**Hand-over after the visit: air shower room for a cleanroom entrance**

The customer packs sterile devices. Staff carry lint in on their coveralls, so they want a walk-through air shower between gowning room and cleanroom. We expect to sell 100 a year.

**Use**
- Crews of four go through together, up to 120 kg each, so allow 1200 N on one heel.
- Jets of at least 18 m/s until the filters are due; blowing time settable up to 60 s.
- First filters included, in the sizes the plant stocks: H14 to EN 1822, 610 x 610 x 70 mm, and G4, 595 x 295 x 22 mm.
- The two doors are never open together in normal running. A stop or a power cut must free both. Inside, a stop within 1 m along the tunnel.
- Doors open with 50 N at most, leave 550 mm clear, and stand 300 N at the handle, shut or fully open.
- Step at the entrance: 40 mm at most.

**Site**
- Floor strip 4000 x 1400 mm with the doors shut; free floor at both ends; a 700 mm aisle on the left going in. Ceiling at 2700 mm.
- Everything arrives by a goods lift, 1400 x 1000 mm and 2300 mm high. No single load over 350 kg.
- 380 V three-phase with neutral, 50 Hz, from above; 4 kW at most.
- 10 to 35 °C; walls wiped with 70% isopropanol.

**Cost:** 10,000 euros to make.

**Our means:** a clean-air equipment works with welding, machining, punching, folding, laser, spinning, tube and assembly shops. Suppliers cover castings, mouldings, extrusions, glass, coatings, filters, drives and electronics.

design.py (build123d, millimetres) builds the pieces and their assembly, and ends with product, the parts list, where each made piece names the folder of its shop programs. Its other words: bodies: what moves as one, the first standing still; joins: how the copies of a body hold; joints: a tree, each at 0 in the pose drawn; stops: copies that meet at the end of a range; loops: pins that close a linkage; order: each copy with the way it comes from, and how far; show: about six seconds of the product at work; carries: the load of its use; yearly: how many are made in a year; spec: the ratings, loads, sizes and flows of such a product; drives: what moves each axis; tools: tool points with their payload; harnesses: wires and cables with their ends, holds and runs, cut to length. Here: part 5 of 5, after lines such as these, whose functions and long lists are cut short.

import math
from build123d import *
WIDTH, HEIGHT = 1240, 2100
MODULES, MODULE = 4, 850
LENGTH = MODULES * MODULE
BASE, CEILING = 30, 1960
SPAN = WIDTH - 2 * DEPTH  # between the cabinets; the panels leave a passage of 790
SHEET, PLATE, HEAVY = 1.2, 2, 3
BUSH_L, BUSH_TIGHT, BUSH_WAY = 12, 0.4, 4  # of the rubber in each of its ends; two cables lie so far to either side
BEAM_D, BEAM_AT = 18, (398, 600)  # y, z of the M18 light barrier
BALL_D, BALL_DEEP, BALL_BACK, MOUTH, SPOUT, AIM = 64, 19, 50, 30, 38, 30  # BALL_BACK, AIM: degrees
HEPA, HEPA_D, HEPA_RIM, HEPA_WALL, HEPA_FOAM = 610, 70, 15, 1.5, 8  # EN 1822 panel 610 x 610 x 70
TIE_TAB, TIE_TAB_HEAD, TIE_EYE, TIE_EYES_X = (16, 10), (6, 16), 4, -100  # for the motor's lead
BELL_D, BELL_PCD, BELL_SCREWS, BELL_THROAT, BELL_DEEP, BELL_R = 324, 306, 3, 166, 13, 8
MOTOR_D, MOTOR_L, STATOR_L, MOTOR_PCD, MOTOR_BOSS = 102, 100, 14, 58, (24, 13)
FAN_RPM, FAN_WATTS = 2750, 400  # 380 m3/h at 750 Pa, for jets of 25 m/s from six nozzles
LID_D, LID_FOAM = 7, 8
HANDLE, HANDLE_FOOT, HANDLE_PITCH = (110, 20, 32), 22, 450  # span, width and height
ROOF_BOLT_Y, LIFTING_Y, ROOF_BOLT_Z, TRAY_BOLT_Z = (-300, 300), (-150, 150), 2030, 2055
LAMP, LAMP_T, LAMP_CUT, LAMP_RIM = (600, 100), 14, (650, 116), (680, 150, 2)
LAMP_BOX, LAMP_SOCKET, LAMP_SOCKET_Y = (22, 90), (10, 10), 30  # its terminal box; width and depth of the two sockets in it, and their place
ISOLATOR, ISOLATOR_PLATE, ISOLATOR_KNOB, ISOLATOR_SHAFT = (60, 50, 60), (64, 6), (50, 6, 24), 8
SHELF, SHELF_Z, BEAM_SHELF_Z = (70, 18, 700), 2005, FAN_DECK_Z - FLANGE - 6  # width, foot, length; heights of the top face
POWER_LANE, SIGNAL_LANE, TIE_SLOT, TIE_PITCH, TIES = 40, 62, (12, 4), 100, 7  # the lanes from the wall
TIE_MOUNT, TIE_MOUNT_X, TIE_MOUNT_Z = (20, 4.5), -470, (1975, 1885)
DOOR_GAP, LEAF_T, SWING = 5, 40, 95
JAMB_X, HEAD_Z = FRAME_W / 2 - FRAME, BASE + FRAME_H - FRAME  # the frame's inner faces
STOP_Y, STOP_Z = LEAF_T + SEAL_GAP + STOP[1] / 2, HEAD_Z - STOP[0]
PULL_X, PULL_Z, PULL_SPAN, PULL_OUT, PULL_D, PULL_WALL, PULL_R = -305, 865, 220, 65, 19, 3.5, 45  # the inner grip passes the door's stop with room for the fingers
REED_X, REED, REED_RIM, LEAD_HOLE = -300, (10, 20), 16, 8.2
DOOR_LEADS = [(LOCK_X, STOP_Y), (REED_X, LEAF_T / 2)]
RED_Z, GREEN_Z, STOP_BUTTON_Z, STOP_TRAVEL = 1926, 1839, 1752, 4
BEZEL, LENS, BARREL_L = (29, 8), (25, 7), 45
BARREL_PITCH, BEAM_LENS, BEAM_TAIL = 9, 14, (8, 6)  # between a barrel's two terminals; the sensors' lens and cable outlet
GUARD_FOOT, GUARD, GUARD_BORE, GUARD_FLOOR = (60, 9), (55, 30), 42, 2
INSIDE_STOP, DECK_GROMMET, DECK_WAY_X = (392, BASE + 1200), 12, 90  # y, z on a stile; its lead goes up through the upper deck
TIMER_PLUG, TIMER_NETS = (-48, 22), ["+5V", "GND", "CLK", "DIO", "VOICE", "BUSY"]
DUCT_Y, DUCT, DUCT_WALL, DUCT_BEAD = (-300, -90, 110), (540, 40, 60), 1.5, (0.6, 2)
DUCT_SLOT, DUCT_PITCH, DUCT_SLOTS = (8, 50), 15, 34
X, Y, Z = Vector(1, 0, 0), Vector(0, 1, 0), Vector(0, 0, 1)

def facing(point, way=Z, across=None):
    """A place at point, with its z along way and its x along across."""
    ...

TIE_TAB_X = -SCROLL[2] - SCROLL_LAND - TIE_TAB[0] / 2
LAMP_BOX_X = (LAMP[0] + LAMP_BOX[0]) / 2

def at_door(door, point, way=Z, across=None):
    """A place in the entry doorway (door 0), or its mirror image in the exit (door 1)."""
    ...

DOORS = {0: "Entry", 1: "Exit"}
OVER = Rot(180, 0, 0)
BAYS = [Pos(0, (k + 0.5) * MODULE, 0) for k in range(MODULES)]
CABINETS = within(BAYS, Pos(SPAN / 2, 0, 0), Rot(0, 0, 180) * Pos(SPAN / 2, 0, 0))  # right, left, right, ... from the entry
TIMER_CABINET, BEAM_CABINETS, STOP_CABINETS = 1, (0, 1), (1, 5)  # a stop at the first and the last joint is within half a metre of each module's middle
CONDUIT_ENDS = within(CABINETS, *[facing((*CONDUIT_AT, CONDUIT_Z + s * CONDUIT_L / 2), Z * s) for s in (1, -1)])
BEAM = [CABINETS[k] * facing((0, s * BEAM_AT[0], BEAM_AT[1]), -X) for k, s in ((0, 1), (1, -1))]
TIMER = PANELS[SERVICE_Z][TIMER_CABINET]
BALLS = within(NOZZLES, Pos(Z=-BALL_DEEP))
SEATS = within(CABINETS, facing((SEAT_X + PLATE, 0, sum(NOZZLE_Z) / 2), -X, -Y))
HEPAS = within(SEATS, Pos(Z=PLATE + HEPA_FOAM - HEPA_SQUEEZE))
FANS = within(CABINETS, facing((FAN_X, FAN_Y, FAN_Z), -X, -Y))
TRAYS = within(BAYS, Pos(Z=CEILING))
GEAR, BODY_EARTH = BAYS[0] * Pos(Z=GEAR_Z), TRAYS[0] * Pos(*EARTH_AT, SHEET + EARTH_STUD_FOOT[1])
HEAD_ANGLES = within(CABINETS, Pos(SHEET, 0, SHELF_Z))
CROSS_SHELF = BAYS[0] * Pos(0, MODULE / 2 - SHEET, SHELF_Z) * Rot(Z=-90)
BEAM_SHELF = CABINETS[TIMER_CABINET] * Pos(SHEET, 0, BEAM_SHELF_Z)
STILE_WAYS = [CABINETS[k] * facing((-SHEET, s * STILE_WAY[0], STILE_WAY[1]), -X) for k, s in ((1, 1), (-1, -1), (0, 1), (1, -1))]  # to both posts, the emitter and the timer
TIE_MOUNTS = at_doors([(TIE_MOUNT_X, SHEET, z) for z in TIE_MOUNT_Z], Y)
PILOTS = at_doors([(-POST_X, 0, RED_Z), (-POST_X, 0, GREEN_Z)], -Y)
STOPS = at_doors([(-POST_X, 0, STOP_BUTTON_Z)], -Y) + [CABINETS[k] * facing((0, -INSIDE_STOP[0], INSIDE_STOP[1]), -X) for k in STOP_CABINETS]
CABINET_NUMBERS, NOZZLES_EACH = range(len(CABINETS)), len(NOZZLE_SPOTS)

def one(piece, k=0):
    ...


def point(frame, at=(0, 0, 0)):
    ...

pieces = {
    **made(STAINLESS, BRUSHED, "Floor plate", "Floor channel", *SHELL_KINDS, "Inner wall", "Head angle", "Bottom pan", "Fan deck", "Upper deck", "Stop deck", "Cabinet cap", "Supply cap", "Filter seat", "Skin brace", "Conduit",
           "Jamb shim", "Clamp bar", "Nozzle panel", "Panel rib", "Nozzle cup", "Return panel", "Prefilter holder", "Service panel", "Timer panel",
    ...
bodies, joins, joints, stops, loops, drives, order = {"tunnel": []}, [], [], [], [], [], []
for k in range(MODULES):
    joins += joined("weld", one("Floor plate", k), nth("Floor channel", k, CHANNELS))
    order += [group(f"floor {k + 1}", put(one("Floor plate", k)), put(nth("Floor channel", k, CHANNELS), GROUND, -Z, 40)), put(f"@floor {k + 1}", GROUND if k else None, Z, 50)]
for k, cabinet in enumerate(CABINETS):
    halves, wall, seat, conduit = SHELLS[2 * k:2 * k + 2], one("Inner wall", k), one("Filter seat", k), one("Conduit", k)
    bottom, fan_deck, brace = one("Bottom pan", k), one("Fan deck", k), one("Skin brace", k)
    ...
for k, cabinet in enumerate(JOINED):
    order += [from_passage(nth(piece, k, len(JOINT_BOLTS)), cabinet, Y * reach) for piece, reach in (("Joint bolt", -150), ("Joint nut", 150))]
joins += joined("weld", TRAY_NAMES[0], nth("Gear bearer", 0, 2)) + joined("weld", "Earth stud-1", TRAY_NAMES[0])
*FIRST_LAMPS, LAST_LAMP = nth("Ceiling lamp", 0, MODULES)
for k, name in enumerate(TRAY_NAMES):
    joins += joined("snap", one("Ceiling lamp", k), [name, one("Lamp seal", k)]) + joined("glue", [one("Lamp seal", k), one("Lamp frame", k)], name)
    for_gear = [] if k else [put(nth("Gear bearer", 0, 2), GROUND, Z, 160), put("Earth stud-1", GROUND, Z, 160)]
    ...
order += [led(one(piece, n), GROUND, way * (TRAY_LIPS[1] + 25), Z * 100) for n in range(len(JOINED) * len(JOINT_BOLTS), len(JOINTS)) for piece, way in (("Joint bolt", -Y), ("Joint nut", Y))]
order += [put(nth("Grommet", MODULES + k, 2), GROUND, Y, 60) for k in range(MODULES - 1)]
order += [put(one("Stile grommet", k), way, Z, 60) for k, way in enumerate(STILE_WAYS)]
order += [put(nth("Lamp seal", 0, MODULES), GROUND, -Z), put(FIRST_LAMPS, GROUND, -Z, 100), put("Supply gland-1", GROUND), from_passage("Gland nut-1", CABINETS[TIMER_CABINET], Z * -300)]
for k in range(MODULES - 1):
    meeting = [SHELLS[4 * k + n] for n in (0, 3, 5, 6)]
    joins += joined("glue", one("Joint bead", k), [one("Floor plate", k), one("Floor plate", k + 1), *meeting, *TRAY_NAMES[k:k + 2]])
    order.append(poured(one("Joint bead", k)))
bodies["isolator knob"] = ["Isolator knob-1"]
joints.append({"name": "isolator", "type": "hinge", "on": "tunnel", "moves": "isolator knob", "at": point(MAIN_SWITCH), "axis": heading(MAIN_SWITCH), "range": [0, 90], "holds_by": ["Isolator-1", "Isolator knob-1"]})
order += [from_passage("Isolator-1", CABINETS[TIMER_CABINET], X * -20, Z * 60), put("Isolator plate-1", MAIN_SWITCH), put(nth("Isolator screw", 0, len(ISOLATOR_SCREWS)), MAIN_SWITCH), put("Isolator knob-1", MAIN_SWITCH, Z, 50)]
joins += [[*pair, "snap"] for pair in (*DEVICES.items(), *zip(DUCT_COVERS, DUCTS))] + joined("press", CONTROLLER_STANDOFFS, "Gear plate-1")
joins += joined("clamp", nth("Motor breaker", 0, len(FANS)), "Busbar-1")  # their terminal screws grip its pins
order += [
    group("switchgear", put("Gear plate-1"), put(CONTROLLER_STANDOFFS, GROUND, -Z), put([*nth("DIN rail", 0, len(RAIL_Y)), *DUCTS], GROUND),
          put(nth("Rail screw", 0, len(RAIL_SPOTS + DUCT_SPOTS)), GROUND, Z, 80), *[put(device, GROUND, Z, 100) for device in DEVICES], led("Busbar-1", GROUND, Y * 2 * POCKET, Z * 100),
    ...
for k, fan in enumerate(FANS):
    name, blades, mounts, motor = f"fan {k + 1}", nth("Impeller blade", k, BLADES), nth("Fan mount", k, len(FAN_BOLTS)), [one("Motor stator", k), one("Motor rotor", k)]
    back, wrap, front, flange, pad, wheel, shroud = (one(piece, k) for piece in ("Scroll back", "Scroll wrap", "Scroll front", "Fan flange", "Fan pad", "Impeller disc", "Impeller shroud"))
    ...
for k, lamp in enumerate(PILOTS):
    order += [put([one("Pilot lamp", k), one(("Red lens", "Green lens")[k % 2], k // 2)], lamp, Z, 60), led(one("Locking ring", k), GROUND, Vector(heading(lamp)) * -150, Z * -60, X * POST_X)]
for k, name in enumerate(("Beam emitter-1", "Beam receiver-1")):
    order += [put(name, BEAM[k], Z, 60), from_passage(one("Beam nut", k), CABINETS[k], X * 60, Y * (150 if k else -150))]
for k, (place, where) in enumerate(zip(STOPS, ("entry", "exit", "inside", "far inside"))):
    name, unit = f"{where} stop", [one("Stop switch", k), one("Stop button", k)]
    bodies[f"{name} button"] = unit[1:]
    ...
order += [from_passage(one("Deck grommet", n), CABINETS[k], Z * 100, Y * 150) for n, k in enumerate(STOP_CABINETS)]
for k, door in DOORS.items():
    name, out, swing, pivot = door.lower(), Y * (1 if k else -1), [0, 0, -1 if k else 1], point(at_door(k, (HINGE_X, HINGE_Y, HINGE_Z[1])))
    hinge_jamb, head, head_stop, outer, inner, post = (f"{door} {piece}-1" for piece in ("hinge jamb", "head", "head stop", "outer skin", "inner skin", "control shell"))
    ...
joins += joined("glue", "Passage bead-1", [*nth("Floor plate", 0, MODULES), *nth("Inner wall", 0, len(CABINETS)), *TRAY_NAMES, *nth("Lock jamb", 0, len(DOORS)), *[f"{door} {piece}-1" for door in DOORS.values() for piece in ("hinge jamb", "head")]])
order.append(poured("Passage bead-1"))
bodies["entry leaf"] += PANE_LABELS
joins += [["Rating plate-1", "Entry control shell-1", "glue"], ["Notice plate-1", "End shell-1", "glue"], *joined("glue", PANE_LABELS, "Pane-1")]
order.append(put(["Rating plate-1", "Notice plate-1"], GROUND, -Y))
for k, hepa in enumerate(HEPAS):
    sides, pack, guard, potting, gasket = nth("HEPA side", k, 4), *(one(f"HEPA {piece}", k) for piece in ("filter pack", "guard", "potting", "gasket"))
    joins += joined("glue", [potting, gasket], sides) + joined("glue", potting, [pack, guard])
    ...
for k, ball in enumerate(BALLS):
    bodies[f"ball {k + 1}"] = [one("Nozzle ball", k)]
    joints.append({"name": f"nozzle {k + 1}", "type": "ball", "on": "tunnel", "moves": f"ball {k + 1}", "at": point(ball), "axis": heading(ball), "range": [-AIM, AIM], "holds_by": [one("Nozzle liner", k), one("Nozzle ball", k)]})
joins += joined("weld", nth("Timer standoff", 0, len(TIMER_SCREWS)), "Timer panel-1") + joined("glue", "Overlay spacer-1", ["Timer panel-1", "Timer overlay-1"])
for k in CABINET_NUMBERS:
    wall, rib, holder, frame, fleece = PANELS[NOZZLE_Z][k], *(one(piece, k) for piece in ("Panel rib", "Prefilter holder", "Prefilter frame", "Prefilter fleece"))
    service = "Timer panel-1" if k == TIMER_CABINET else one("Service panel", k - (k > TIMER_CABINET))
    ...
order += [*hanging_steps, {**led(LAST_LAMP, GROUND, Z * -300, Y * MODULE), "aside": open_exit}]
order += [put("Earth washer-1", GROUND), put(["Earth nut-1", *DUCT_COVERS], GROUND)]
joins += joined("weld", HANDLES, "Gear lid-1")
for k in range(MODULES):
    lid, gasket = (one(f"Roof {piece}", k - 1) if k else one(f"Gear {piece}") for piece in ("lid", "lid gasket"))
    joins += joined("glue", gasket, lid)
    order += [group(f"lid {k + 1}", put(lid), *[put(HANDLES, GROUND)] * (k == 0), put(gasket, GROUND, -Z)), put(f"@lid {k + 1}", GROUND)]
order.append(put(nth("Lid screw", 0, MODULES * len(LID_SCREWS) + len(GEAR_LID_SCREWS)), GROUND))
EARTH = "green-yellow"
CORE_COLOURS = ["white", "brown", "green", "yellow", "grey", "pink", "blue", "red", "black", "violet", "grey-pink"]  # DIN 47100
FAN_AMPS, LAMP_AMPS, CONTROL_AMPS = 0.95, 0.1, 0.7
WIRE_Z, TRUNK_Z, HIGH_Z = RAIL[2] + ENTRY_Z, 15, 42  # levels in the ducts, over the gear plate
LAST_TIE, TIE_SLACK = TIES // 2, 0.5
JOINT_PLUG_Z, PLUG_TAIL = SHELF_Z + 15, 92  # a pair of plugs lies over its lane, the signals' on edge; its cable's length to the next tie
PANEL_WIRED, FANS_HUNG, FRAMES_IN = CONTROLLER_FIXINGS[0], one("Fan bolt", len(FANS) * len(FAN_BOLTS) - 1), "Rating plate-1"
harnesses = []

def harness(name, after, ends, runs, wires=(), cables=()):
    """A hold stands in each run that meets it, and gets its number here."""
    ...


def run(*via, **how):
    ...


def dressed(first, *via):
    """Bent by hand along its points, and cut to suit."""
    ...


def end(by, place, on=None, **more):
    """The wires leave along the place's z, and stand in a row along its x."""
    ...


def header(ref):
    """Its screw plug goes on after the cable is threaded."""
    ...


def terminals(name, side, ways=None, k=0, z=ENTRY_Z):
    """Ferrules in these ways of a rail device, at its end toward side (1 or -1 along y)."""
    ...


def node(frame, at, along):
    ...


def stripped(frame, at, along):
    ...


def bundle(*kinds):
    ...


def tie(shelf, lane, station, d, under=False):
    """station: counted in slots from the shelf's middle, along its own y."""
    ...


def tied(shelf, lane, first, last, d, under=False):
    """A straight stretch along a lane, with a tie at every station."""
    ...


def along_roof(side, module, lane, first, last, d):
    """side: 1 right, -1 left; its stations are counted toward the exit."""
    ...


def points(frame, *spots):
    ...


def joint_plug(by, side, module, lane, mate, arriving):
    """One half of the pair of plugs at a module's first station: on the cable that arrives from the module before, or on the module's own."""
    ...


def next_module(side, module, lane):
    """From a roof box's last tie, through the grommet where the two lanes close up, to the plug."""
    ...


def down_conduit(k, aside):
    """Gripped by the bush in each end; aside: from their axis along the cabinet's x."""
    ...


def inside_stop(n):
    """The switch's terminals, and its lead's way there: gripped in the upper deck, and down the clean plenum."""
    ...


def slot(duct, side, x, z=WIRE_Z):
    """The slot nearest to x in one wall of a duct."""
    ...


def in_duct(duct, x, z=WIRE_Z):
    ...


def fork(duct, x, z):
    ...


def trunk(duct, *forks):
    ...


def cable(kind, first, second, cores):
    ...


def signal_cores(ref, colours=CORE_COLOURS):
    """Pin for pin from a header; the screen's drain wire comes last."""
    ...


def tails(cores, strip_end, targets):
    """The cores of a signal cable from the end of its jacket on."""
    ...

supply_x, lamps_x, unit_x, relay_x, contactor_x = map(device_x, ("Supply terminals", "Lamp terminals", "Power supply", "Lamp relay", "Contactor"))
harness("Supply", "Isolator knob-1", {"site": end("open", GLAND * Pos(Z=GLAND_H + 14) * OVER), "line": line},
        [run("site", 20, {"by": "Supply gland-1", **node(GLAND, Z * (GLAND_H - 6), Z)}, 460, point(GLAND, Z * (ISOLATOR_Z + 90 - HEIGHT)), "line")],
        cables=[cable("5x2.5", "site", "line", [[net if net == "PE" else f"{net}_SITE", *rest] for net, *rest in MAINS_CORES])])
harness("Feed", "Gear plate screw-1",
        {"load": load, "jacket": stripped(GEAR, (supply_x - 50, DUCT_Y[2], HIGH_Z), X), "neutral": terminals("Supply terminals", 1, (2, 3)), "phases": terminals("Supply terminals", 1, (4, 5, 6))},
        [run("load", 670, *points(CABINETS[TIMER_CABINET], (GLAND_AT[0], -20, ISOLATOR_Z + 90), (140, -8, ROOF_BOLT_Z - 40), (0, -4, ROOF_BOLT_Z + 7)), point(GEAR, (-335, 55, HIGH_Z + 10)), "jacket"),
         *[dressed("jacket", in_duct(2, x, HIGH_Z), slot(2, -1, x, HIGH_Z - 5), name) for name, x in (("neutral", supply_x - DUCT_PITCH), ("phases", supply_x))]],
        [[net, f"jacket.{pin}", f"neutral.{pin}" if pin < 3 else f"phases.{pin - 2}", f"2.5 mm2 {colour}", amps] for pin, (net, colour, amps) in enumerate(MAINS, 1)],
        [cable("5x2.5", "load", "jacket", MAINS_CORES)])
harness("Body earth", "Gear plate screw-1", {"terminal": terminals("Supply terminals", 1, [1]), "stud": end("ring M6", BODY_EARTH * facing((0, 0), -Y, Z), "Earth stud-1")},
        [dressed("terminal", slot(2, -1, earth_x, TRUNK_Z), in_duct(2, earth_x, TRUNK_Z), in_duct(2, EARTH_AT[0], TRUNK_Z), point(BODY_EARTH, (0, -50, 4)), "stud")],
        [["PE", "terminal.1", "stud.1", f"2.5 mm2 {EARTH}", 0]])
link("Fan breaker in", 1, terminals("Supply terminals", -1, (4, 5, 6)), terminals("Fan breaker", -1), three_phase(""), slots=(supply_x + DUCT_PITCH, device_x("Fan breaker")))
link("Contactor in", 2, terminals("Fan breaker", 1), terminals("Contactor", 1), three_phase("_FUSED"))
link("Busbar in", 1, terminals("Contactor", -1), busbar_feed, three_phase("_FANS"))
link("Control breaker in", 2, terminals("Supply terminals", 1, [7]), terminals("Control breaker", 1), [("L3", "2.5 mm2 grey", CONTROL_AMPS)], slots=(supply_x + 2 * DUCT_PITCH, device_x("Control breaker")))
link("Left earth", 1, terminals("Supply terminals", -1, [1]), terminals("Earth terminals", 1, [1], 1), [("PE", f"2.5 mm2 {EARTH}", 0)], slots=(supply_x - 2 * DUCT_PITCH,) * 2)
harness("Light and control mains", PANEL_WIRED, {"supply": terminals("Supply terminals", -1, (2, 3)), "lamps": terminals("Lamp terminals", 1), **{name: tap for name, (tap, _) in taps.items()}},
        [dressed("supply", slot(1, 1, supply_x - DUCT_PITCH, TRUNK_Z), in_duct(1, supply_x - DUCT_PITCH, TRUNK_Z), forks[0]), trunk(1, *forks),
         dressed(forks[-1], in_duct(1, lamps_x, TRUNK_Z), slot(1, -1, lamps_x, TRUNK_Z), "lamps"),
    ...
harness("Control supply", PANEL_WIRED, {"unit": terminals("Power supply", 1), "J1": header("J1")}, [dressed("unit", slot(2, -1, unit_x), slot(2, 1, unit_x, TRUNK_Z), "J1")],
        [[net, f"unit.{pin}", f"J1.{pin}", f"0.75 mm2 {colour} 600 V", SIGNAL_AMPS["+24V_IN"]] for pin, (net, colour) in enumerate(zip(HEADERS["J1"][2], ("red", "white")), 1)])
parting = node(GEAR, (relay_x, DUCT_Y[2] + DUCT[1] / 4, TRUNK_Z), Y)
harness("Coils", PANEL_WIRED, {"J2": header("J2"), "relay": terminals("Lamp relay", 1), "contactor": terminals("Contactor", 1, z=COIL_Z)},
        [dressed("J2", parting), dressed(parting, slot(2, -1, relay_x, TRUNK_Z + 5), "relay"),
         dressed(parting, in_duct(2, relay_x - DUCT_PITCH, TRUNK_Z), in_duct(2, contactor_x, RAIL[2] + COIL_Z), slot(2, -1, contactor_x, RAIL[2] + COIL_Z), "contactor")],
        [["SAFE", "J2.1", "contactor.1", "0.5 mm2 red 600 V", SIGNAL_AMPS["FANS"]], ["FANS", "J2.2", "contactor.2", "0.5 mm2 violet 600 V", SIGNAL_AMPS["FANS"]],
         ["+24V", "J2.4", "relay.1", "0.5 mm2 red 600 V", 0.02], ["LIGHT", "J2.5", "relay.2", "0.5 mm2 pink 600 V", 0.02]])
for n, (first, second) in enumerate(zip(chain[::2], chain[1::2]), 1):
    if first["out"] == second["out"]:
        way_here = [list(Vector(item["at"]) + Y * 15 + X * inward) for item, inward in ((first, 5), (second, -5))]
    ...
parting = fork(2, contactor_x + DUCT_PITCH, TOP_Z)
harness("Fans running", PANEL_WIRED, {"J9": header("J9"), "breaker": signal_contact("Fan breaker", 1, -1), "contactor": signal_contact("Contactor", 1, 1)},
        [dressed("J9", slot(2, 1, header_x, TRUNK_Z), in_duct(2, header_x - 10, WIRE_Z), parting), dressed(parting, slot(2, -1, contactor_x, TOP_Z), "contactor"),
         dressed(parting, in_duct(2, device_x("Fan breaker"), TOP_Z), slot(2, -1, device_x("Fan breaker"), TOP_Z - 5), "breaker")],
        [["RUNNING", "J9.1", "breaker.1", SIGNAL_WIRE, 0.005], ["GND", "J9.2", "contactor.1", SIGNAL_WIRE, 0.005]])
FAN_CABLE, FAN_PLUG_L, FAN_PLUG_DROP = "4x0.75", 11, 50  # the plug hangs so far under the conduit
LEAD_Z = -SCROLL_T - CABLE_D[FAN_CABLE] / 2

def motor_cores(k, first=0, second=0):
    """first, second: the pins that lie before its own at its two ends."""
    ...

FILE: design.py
for n, (side, title) in enumerate(((1, "Right fans"), (-1, "Left fans"))):
    ends = {"jackets": stripped(GEAR, (side * (DUCT[0] / 2 - 20), DUCT_Y[0], HIGH_Z), X)}
    taps = {"earth": terminals("Earth terminals", -1, k=n), **{f"breaker {k + 1}": terminals("Motor breaker", -1, k=k) for k in CABINET_NUMBERS[n::2][::-1]}}
    *outer, (innermost, inner_x) = [(name, tap["at"][0]) for name, tap in taps.items()]
    forks = [fork(0, x + side * DUCT_PITCH, HIGH_Z) for _, x in outer]
    runs = [trunk(0, "jackets", *forks), *[dressed(hold, slot(0, 1, x, HIGH_Z - 5), name) for hold, (name, x) in zip(forks, outer)],
            dressed(forks[-1], in_duct(0, inner_x, HIGH_Z), slot(0, 1, inner_x, HIGH_Z - 5), innermost)]
    ends |= taps
    wires = [[net, f"earth.{module + 1}" if net == "PE" else f"breaker {k + 1}.{pin}", f"jackets.{core}", f"0.75 mm2 {colour}", amps]
             for module, k in enumerate(CABINET_NUMBERS[n::2]) for net, core, pin, colour, amps in motor_cores(k, 4 * module)]
    source, tail = "jackets", 168
    for module, k in enumerate(CABINET_NUMBERS[n::2]):
        name, cabinet, beyond, aside = f"{title} {module + 1}", CABINETS[k], CABINET_NUMBERS[k + 2::2], BUSH_WAY * (k in BEAM_CABINETS)
        plug = CONDUIT_ENDS[2 * k + 1] * Pos(aside, 0, FAN_PLUG_DROP)
        if module:
            source, tail, runs, wires = "before", PLUG_TAIL, [], []
            ends = {source: joint_plug(f"Mini-Fit 2x{2 * len(beyond) + 2}", side, module, POWER_LANE, f"{title} {module}.next", False)}
        ends["fan"] = end("Mini-Fit 2x2", plug * OVER, mates=f"Fan lead {k + 1}.plug", fitted_in_place=True)
        roof = along_roof(side, module, POWER_LANE, -2, -1, bundle(*[FAN_CABLE] * (len(beyond) + 1)))
        runs.append(run(source, tail, *roof, 232, point(cabinet, (0, 4, ROOF_BOLT_Z - 9)), *tied(HEAD_ANGLES[k], POWER_LANE, 1, LAST_TIE, bundle(FAN_CABLE)),
                        450, *points(cabinet, (80, 385, SHELF_Z - 10), (160, 385, SHELF_Z - 130)), *down_conduit(k, aside), FAN_PLUG_DROP - FAN_PLUG_L + TIE_SLACK / 5, "fan"))
        if beyond:
            ends["next"] = joint_plug(f"Mini-Fit 2x{2 * len(beyond)}", side, module + 1, POWER_LANE, f"{title} {module + 2}.before", True)
            runs.append(run(roof[-1], 2 * TIE_PITCH + TIE_SLACK, *along_roof(side, module, POWER_LANE, 1, LAST_TIE, bundle(*[FAN_CABLE] * len(beyond))), *next_module(side, module, POWER_LANE)))
        harness(name, FANS_HUNG, ends, runs, wires,
                [cable(FAN_CABLE, source, "fan", motor_cores(k)), *[cable(FAN_CABLE, source, "next", motor_cores(far, 4 * (place + 1), 4 * place)) for place, far in enumerate(beyond)]])
        eyes, tab = ({"tie": one("Scroll back", k), **node(FANS[k], (x, 0, LEAD_Z), X)} for x in (TIE_EYES_X, TIE_TAB_X))
        harness(f"Fan lead {k + 1}", one("Bell screw", k * BELL_SCREWS),
                {"motor": end("lead", FANS[k] * facing((-MOTOR_BOSS[0] / 2, 0, LEAD_Z - 2), -X), one("Motor stator", k)), "plug": end("Mini-Fit 2x2", plug, mates=f"{name}.fan", after=FANS_HUNG)},
                [run("motor", -TIE_EYES_X - MOTOR_BOSS[0] / 2 + TIE_SLACK, eyes, TIE_EYES_X - TIE_TAB_X + TIE_SLACK, tab, 230, "plug")], cables=[cable(FAN_CABLE, "motor", "plug", motor_cores(k))])

# Ceiling lamps, looped from one to the next on the right shelves' free lane. Each cable stands in an arch over its plug, which lets the lamp come down by 150
LAMP_CABLE, LAMP_PLUG, LAMP_LOOP = "3x0.75", "Mini-Fit 3", 300


def lamp_socket(module, side):
    return end(LAMP_PLUG, TRAYS[module] * facing((LAMP_BOX_X, side * LAMP_SOCKET_Y, SHEET + LAMP_T), Z, Y), one("Ceiling lamp", module), keyed="pins in, sockets out")


def lamp_ties(module, first, last):
    return along_roof(1, module, SIGNAL_LANE, first, last, bundle(LAMP_CABLE))


def arch(module, side):
    return point(BAYS[module], (LAMP_BOX_X + 5, side * 75, HEIGHT - 20))


def lamp_cable(name, module, ends, *via):
    """module: of the first lamp that it feeds."""
    amps = round((MODULES - module) * LAMP_AMPS, 1)
    harness(name, LAST_LAMP, ends, [run(*via)], cables=[cable(LAMP_CABLE, *ends, [["L_LAMPS", "1", "1", "brown", amps], ["N", "2", "2", "blue", amps], ["PE", "3", "3", EARTH, 0]])])


for module in range(MODULES):
    name = f"Lamp cable {module + 1}"
    if module:
        lamp_cable(f"Lamp link {module}", module, {"lamp": lamp_socket(module - 1, 1), "next": joint_plug(LAMP_PLUG, 1, module, SIGNAL_LANE, f"{name}.source", True)},
                   "lamp", LAMP_LOOP, arch(module - 1, 1), *lamp_ties(module - 1, 2, LAST_TIE), *next_module(1, module - 1, SIGNAL_LANE))
        source, way_here = joint_plug(LAMP_PLUG, 1, module, SIGNAL_LANE, f"Lamp link {module}.next", False), [PLUG_TAIL]
    else:
        source, way_here = terminals("Lamp terminals", -1), [235, slot(0, 1, lamps_x), in_duct(0, DUCT[0] / 2, WIRE_Z - 5)]
    lamp_cable(name, module, {"source": source, "lamp": lamp_socket(module, -1)}, "source", *way_here, *lamp_ties(module, -2, -2), LAMP_LOOP, arch(module, -1), "lamp")

# Doors: one cable to each. Its cores part for the plugs of the frame's lock and contact, and go on in a sleeve to the lamps and the stop switch in the post
DOOR_CABLE, TRUNK_CABLE, DOOR_WIRES, POST_WIRES = "10x0.25 screened", "12x0.25 screened", 5.2, 4.5  # the last two across the stripped cores
FRAME_LEAD, FRAME_PLUG_Z = "2x0.25", CEILING + 45
door_d, exit_cores = bundle(DOOR_CABLE), signal_cores("J4")
far_stop_cores, door_cores = exit_cores[9:11], exit_cores[:9] + exit_cores[11:]
EXIT_LINKS = ["Entry door", *(f"Exit link {module}" for module in range(1, MODULES - 1)), "Exit door"]


def trunk_plug(module, arriving):
    return joint_plug("Micro-Fit 2x6", -1, module, SIGNAL_LANE, f"{EXIT_LINKS[module]}.before" if arriving else f"{EXIT_LINKS[module - 1]}.next", arriving)


def stop_lead(source, cores):
    return cable(FRAME_LEAD, source, "stop", [[net, pin, str(n), colour, amps] for n, ((net, pin, _, _, amps), colour) in enumerate(zip(cores, CORE_COLOURS), 1)])


# The exit's cable goes from module to module, and takes the far inside stop's two cores along as far as their cabinet
across = tied(CROSS_SHELF, SIGNAL_LANE, 0, -2, bundle(DOOR_CABLE, TRUNK_CABLE))
for module in range(1, MODULES - 1):
    has_stop = module == STOP_CABINETS[1] // 2
    kind, cores = (DOOR_CABLE, door_cores) if has_stop else (TRUNK_CABLE, exit_cores)
    roof = along_roof(-1, module, SIGNAL_LANE, -2, -1, bundle(kind, *[FRAME_LEAD] * has_stop))
    ends, cables = {"before": trunk_plug(module, False), "next": trunk_plug(module + 1, True)}, [cable(kind, "before", "next", cores)]
    runs = [run("before", PLUG_TAIL + 3, *roof, 2 * TIE_PITCH + TIE_SLACK, *along_roof(-1, module, SIGNAL_LANE, 1, LAST_TIE, bundle(kind)), *next_module(-1, module, SIGNAL_LANE))]
    if has_stop:
        cabinet, (ends["stop"], way_down) = CABINETS[STOP_CABINETS[1]], inside_stop(1)
        runs.append(run(roof[-1], 260, point(cabinet, (0, 0, ROOF_BOLT_Z + 7)), *tied(HEAD_ANGLES[STOP_CABINETS[1]], SIGNAL_LANE, -1, -LAST_TIE, bundle(FRAME_LEAD)), 435, point(cabinet, (80, -INSIDE_STOP[0], SHELF_Z - 40)), *way_down))
        cables.append(stop_lead("before", far_stop_cores))
    harness(EXIT_LINKS[module], FRAMES_IN, ends, runs, cables=cables)

for k, door in DOORS.items():
    if k:
        source, cores, way_here = "before", door_cores, ["before", PLUG_TAIL + 3, *along_roof(-1, MODULES - 1, SIGNAL_LANE, -2, 2, door_d)]
        ends, runs, cables = {source: trunk_plug(MODULES - 1, False)}, [], []
    else:
        source, cores, way_here = "J3", signal_cores("J3"), [across[-1], 240, *along_roof(-1, 0, SIGNAL_LANE, 2, -2, door_d)]
        ends, cables = {"J3": header("J3"), "J4": header("J4"), "next": trunk_plug(1, True)}, [cable(TRUNK_CABLE, "J4", "next", exit_cores)]
        runs = [run("J3", 125, across[0]), run("J4", 165, *across, 290, *next_module(-1, 0, SIGNAL_LANE)[1:])]
    jacket, station, wires = f"{door} jacket", LAST_TIE * (1 if k else -1), []
    backs = {"red": (PILOTS[2 * k], one("Pilot lamp", 2 * k)), "green": (PILOTS[2 * k + 1], one("Pilot lamp", 2 * k + 1)), "stop": (STOPS[k] * Pos(Z=GUARD_FLOOR), one("Stop switch", k))}
    ends |= {jacket: stripped(at_door(k, (SHEET + SIGNAL_LANE - SPAN / 2, MODULE / 2 - 2.5 * TIE_PITCH, SHELF_Z)), Z * door_d / 2, Y),
             **{f"{door} {name}": end("ferrule", place * Pos(Z=-BARREL_L) * OVER, copy, pitch=BARREL_PITCH) for name, (place, copy) in backs.items()}}
    parting, = along_roof(-1, k * (MODULES - 1), SIGNAL_LANE, station, station, DOOR_WIRES)
    upper, lower = ({"tie": one("Tie mount", n), **node(TIE_MOUNTS[n], Z * (TIE_MOUNT[1] + POST_WIRES / 2), Y)} for n in (2 * k, 2 * k + 1))
    runs += [run(*way_here, TIE_PITCH / 2, jacket, TIE_PITCH / 2 + TIE_SLACK, parting),
             run(parting, 265, point(STILE_WAYS[k]), upper, TIE_MOUNT_Z[0] - TIE_MOUNT_Z[1] + TIE_SLACK, lower, cover="grey sleeve"),
             *[run(mount, length, point(at_door(k, (TIE_MOUNT_X - 5, BARREL_L + 15, z + 15))), f"{door} {name}")
               for name, mount, length, z in (("red", upper, 120, RED_Z), ("green", lower, 120, GREEN_Z), ("stop", lower, 195, STOP_BUTTON_Z))]]
    cables.append(cable(DOOR_CABLE, source, jacket, cores))
    wires += tails(cores, jacket, [f"{door} {pin}" for pin in ("red.1", "red.2", "green.2", "stop.1", "stop.2", "lock.1", "lock.2", "reed.1", "reed.2")])
    wires.append(["+24V", f"{door} red.1", f"{door} green.1", "0.25 mm2 white", 0.02])
    for name, piece, plug, lead, z, pair in (("lock", "Lock magnet", "Micro-Fit 2", DOOR_LEADS[0], STOP_Z, cores[5:7]), ("reed", "Reed contact", "JST SM 2", DOOR_LEADS[1], HEAD_Z + REED[1], cores[7:9])):
        place = at_door(k, (*lead, FRAME_PLUG_Z))
        lead_cores = [[core[0], str(pin), str(pin), colour, core[4]] for pin, (core, colour) in enumerate(zip(pair, ("red", "black")), 1)]
        ends[f"{door} {name}"] = end(plug, place, mates=f"{door} {name} lead.plug")
        runs.append(run(parting, 150, f"{door} {name}", cover="twisted"))
        harness(f"{door} {name} lead", FRAMES_IN, {"unit": end("lead", at_door(k, (*lead, z)), one(piece, k)), "plug": end(plug, place * OVER, mates=f"{door} door.{door} {name}", fitted_in_place=True)},
                [dressed("unit", "plug")], cables=[cable(FRAME_LEAD, "unit", "plug", lead_cores)])
    harness(f"{door} door", FRAMES_IN, ends, runs, wires, cables)

# Timer panel, with a loop that lets it be taken off, and the light barrier
TIMER_CABLE, RECEIVER_CABLE, EMITTER_CABLE, SENSOR_COLOURS = "6x0.25 screened", "3x0.25 screened", "2x0.25 screened", ["brown", "blue", "black"]
emitter, receiver = (end("lead", place * Pos(Z=-BARREL_L - BEAM_TAIL[1]) * OVER, f"Beam {name}-1") for place, name in zip(BEAM, ("emitter", "receiver")))
cabinet, shelf, three, cores = CABINETS[TIMER_CABINET], HEAD_ANGLES[TIMER_CABINET], bundle(TIMER_CABLE, RECEIVER_CABLE, FRAME_LEAD), signal_cores("J5")
across, parting, (near_stop, way_down) = tied(CROSS_SHELF, POWER_LANE, 1, -2, three), tie(shelf, SIGNAL_LANE, -LAST_TIE, three), inside_stop(0)
harness("Timer and receiver", FRAMES_IN,
        {"J5": header("J5"), "J6": header("J6"), "receiver": receiver, "jacket": stripped(TIMER, (-110, -20, 110), Y), "timer": {"board": "Timer board-1", "ref": "J1"}, "stop": near_stop},
        [run("J5", 145, *across, 355, point(STILE_WAYS[3]), parting, 475, *points(TIMER, (-235, 150, 110), (-230, 0, 130), (-170, -85, 120)), "jacket", 135, "timer"),
         run(parting, 430, *points(cabinet, (90, -262, SHELF_Z - 5), (90, -330, SHELF_Z - 140)), *way_down),
         run("J6", 285, point(GEAR, (250, 290, WIRE_Z)), across[0]),
         run(parting, TIE_PITCH + TIE_SLACK, *tied(shelf, SIGNAL_LANE, -2, 2, bundle(RECEIVER_CABLE)), 465, *points(cabinet, (100, 270, SHELF_Z + 5), (150, 330, SHELF_Z - 60)), *down_conduit(TIMER_CABINET, -BUSH_WAY),
             275, point(cabinet, (130, 340, BEAM_SHELF_Z - 65)), *tied(BEAM_SHELF, SIGNAL_LANE, 2, -LAST_TIE, bundle(RECEIVER_CABLE), under=True), 195, point(cabinet, (100, -385, BEAM_AT[1] + 45)), "receiver")],
        tails(cores, "jacket", [f"timer.{pin + 1}" for pin in range(len(TIMER_NETS))]),
        [cable(TIMER_CABLE, "J5", "jacket", cores[:-3] + cores[-1:]), stop_lead("J5", cores[-3:-1]), cable(RECEIVER_CABLE, "J6", "receiver", signal_cores("J6", SENSOR_COLOURS))])
harness("Emitter", FRAMES_IN, {"J7": header("J7"), "emitter": emitter},
        [run("J7", 280, *points(GEAR, (275, 250, TRUNK_Z), (250, 345, WIRE_Z + 5)), tie(CROSS_SHELF, POWER_LANE, LAST_TIE, bundle(EMITTER_CABLE)),
             605, point(STILE_WAYS[2]), point(CABINETS[0], (150, 402, SHELF_Z - 40)), *down_conduit(0, -BUSH_WAY), 180, "emitter")],
        cables=[cable(EMITTER_CABLE, "J7", "emitter", signal_cores("J7", SENSOR_COLOURS))])

product = {
    "name": "Cleanroom air shower tunnel",
    "yearly": 100,
    "pieces": pieces,
    "bodies": bodies,
    "joins": joins,
    "joints": joints,
    "stops": stops,
    "loops": loops,
    "drives": drives,
    "tools": [{"on": one("Floor plate", k), "at": point(bay, Z * BASE), "payload_kg": 120} for k, bay in enumerate(BAYS)],  # one person in each module
    "carries": [{"on": [one("Floor plate", k)], "newtons": 1200} for k in range(MODULES)],
    "order": order,
    "harnesses": harnesses,
    "show": [
        {"move": {"entry door": 90}, "seconds": 1.2},
        {"light": True, "seconds": 0.3},
        {"move": {f"nozzle {k + 1}.tilt": 20 for k in range(2 * NOZZLES_EACH)}, "seconds": 0.5},
        {"move": {"entry door": 0}, "seconds": 1.2},
        {"move": {drive["joint"]: 1440 for drive in drives}, "seconds": 2, "steady": True},
        {"move": {"exit door": 90}, "seconds": 1},
        {"move": {"exit door": 0}, "seconds": 1},
    ],
    "spec": {
        "size": [LENGTH + 2 * PULL_OUT + PULL_D, WIDTH + ISOLATOR_PLATE[1] + ISOLATOR_KNOB[2], HEIGHT + LID_D + HANDLE[2]],
        "grams": 1_030_000,
        "volts": 380,
        "watts": 3300,  # the ratings of the fans and the lamps, added up
        "rpm": FAN_RPM,
        "range_c": [10, 35],
        "mates": [["Filter seat-1", "EN 1822 filter 610 x 610"], ["Prefilter holder-1", "G4 filter 595 x 295"], ["Supply gland-1", "M20x1.5"]],
        "work": [{"drive": "entry door", "by": "hand", "out": "entry door", "travel": SWING}],
        "loads": [{"on": "Outer pull-1", "newtons": 300, "way": [0, -1, 0]}],  # a tug at the locked door
        "flows": [
            {"of": "air", "bar": 0.0075, "in": point(FANS[0], (0, -BELL_THROAT / 2, MOTOR_L)), "out": point(SEATS[0], Z * -20), "bore": 25},  # through a fan to its filter
            {"of": "air", "bar": 0.004, "in": point(HEPAS[0], (0, 0, HEPA_D + 10)), "out": point(BALLS[1], Z * (SPOUT - 5)), "bore": 28},  # from the filter to a nozzle
        ],
    },
}
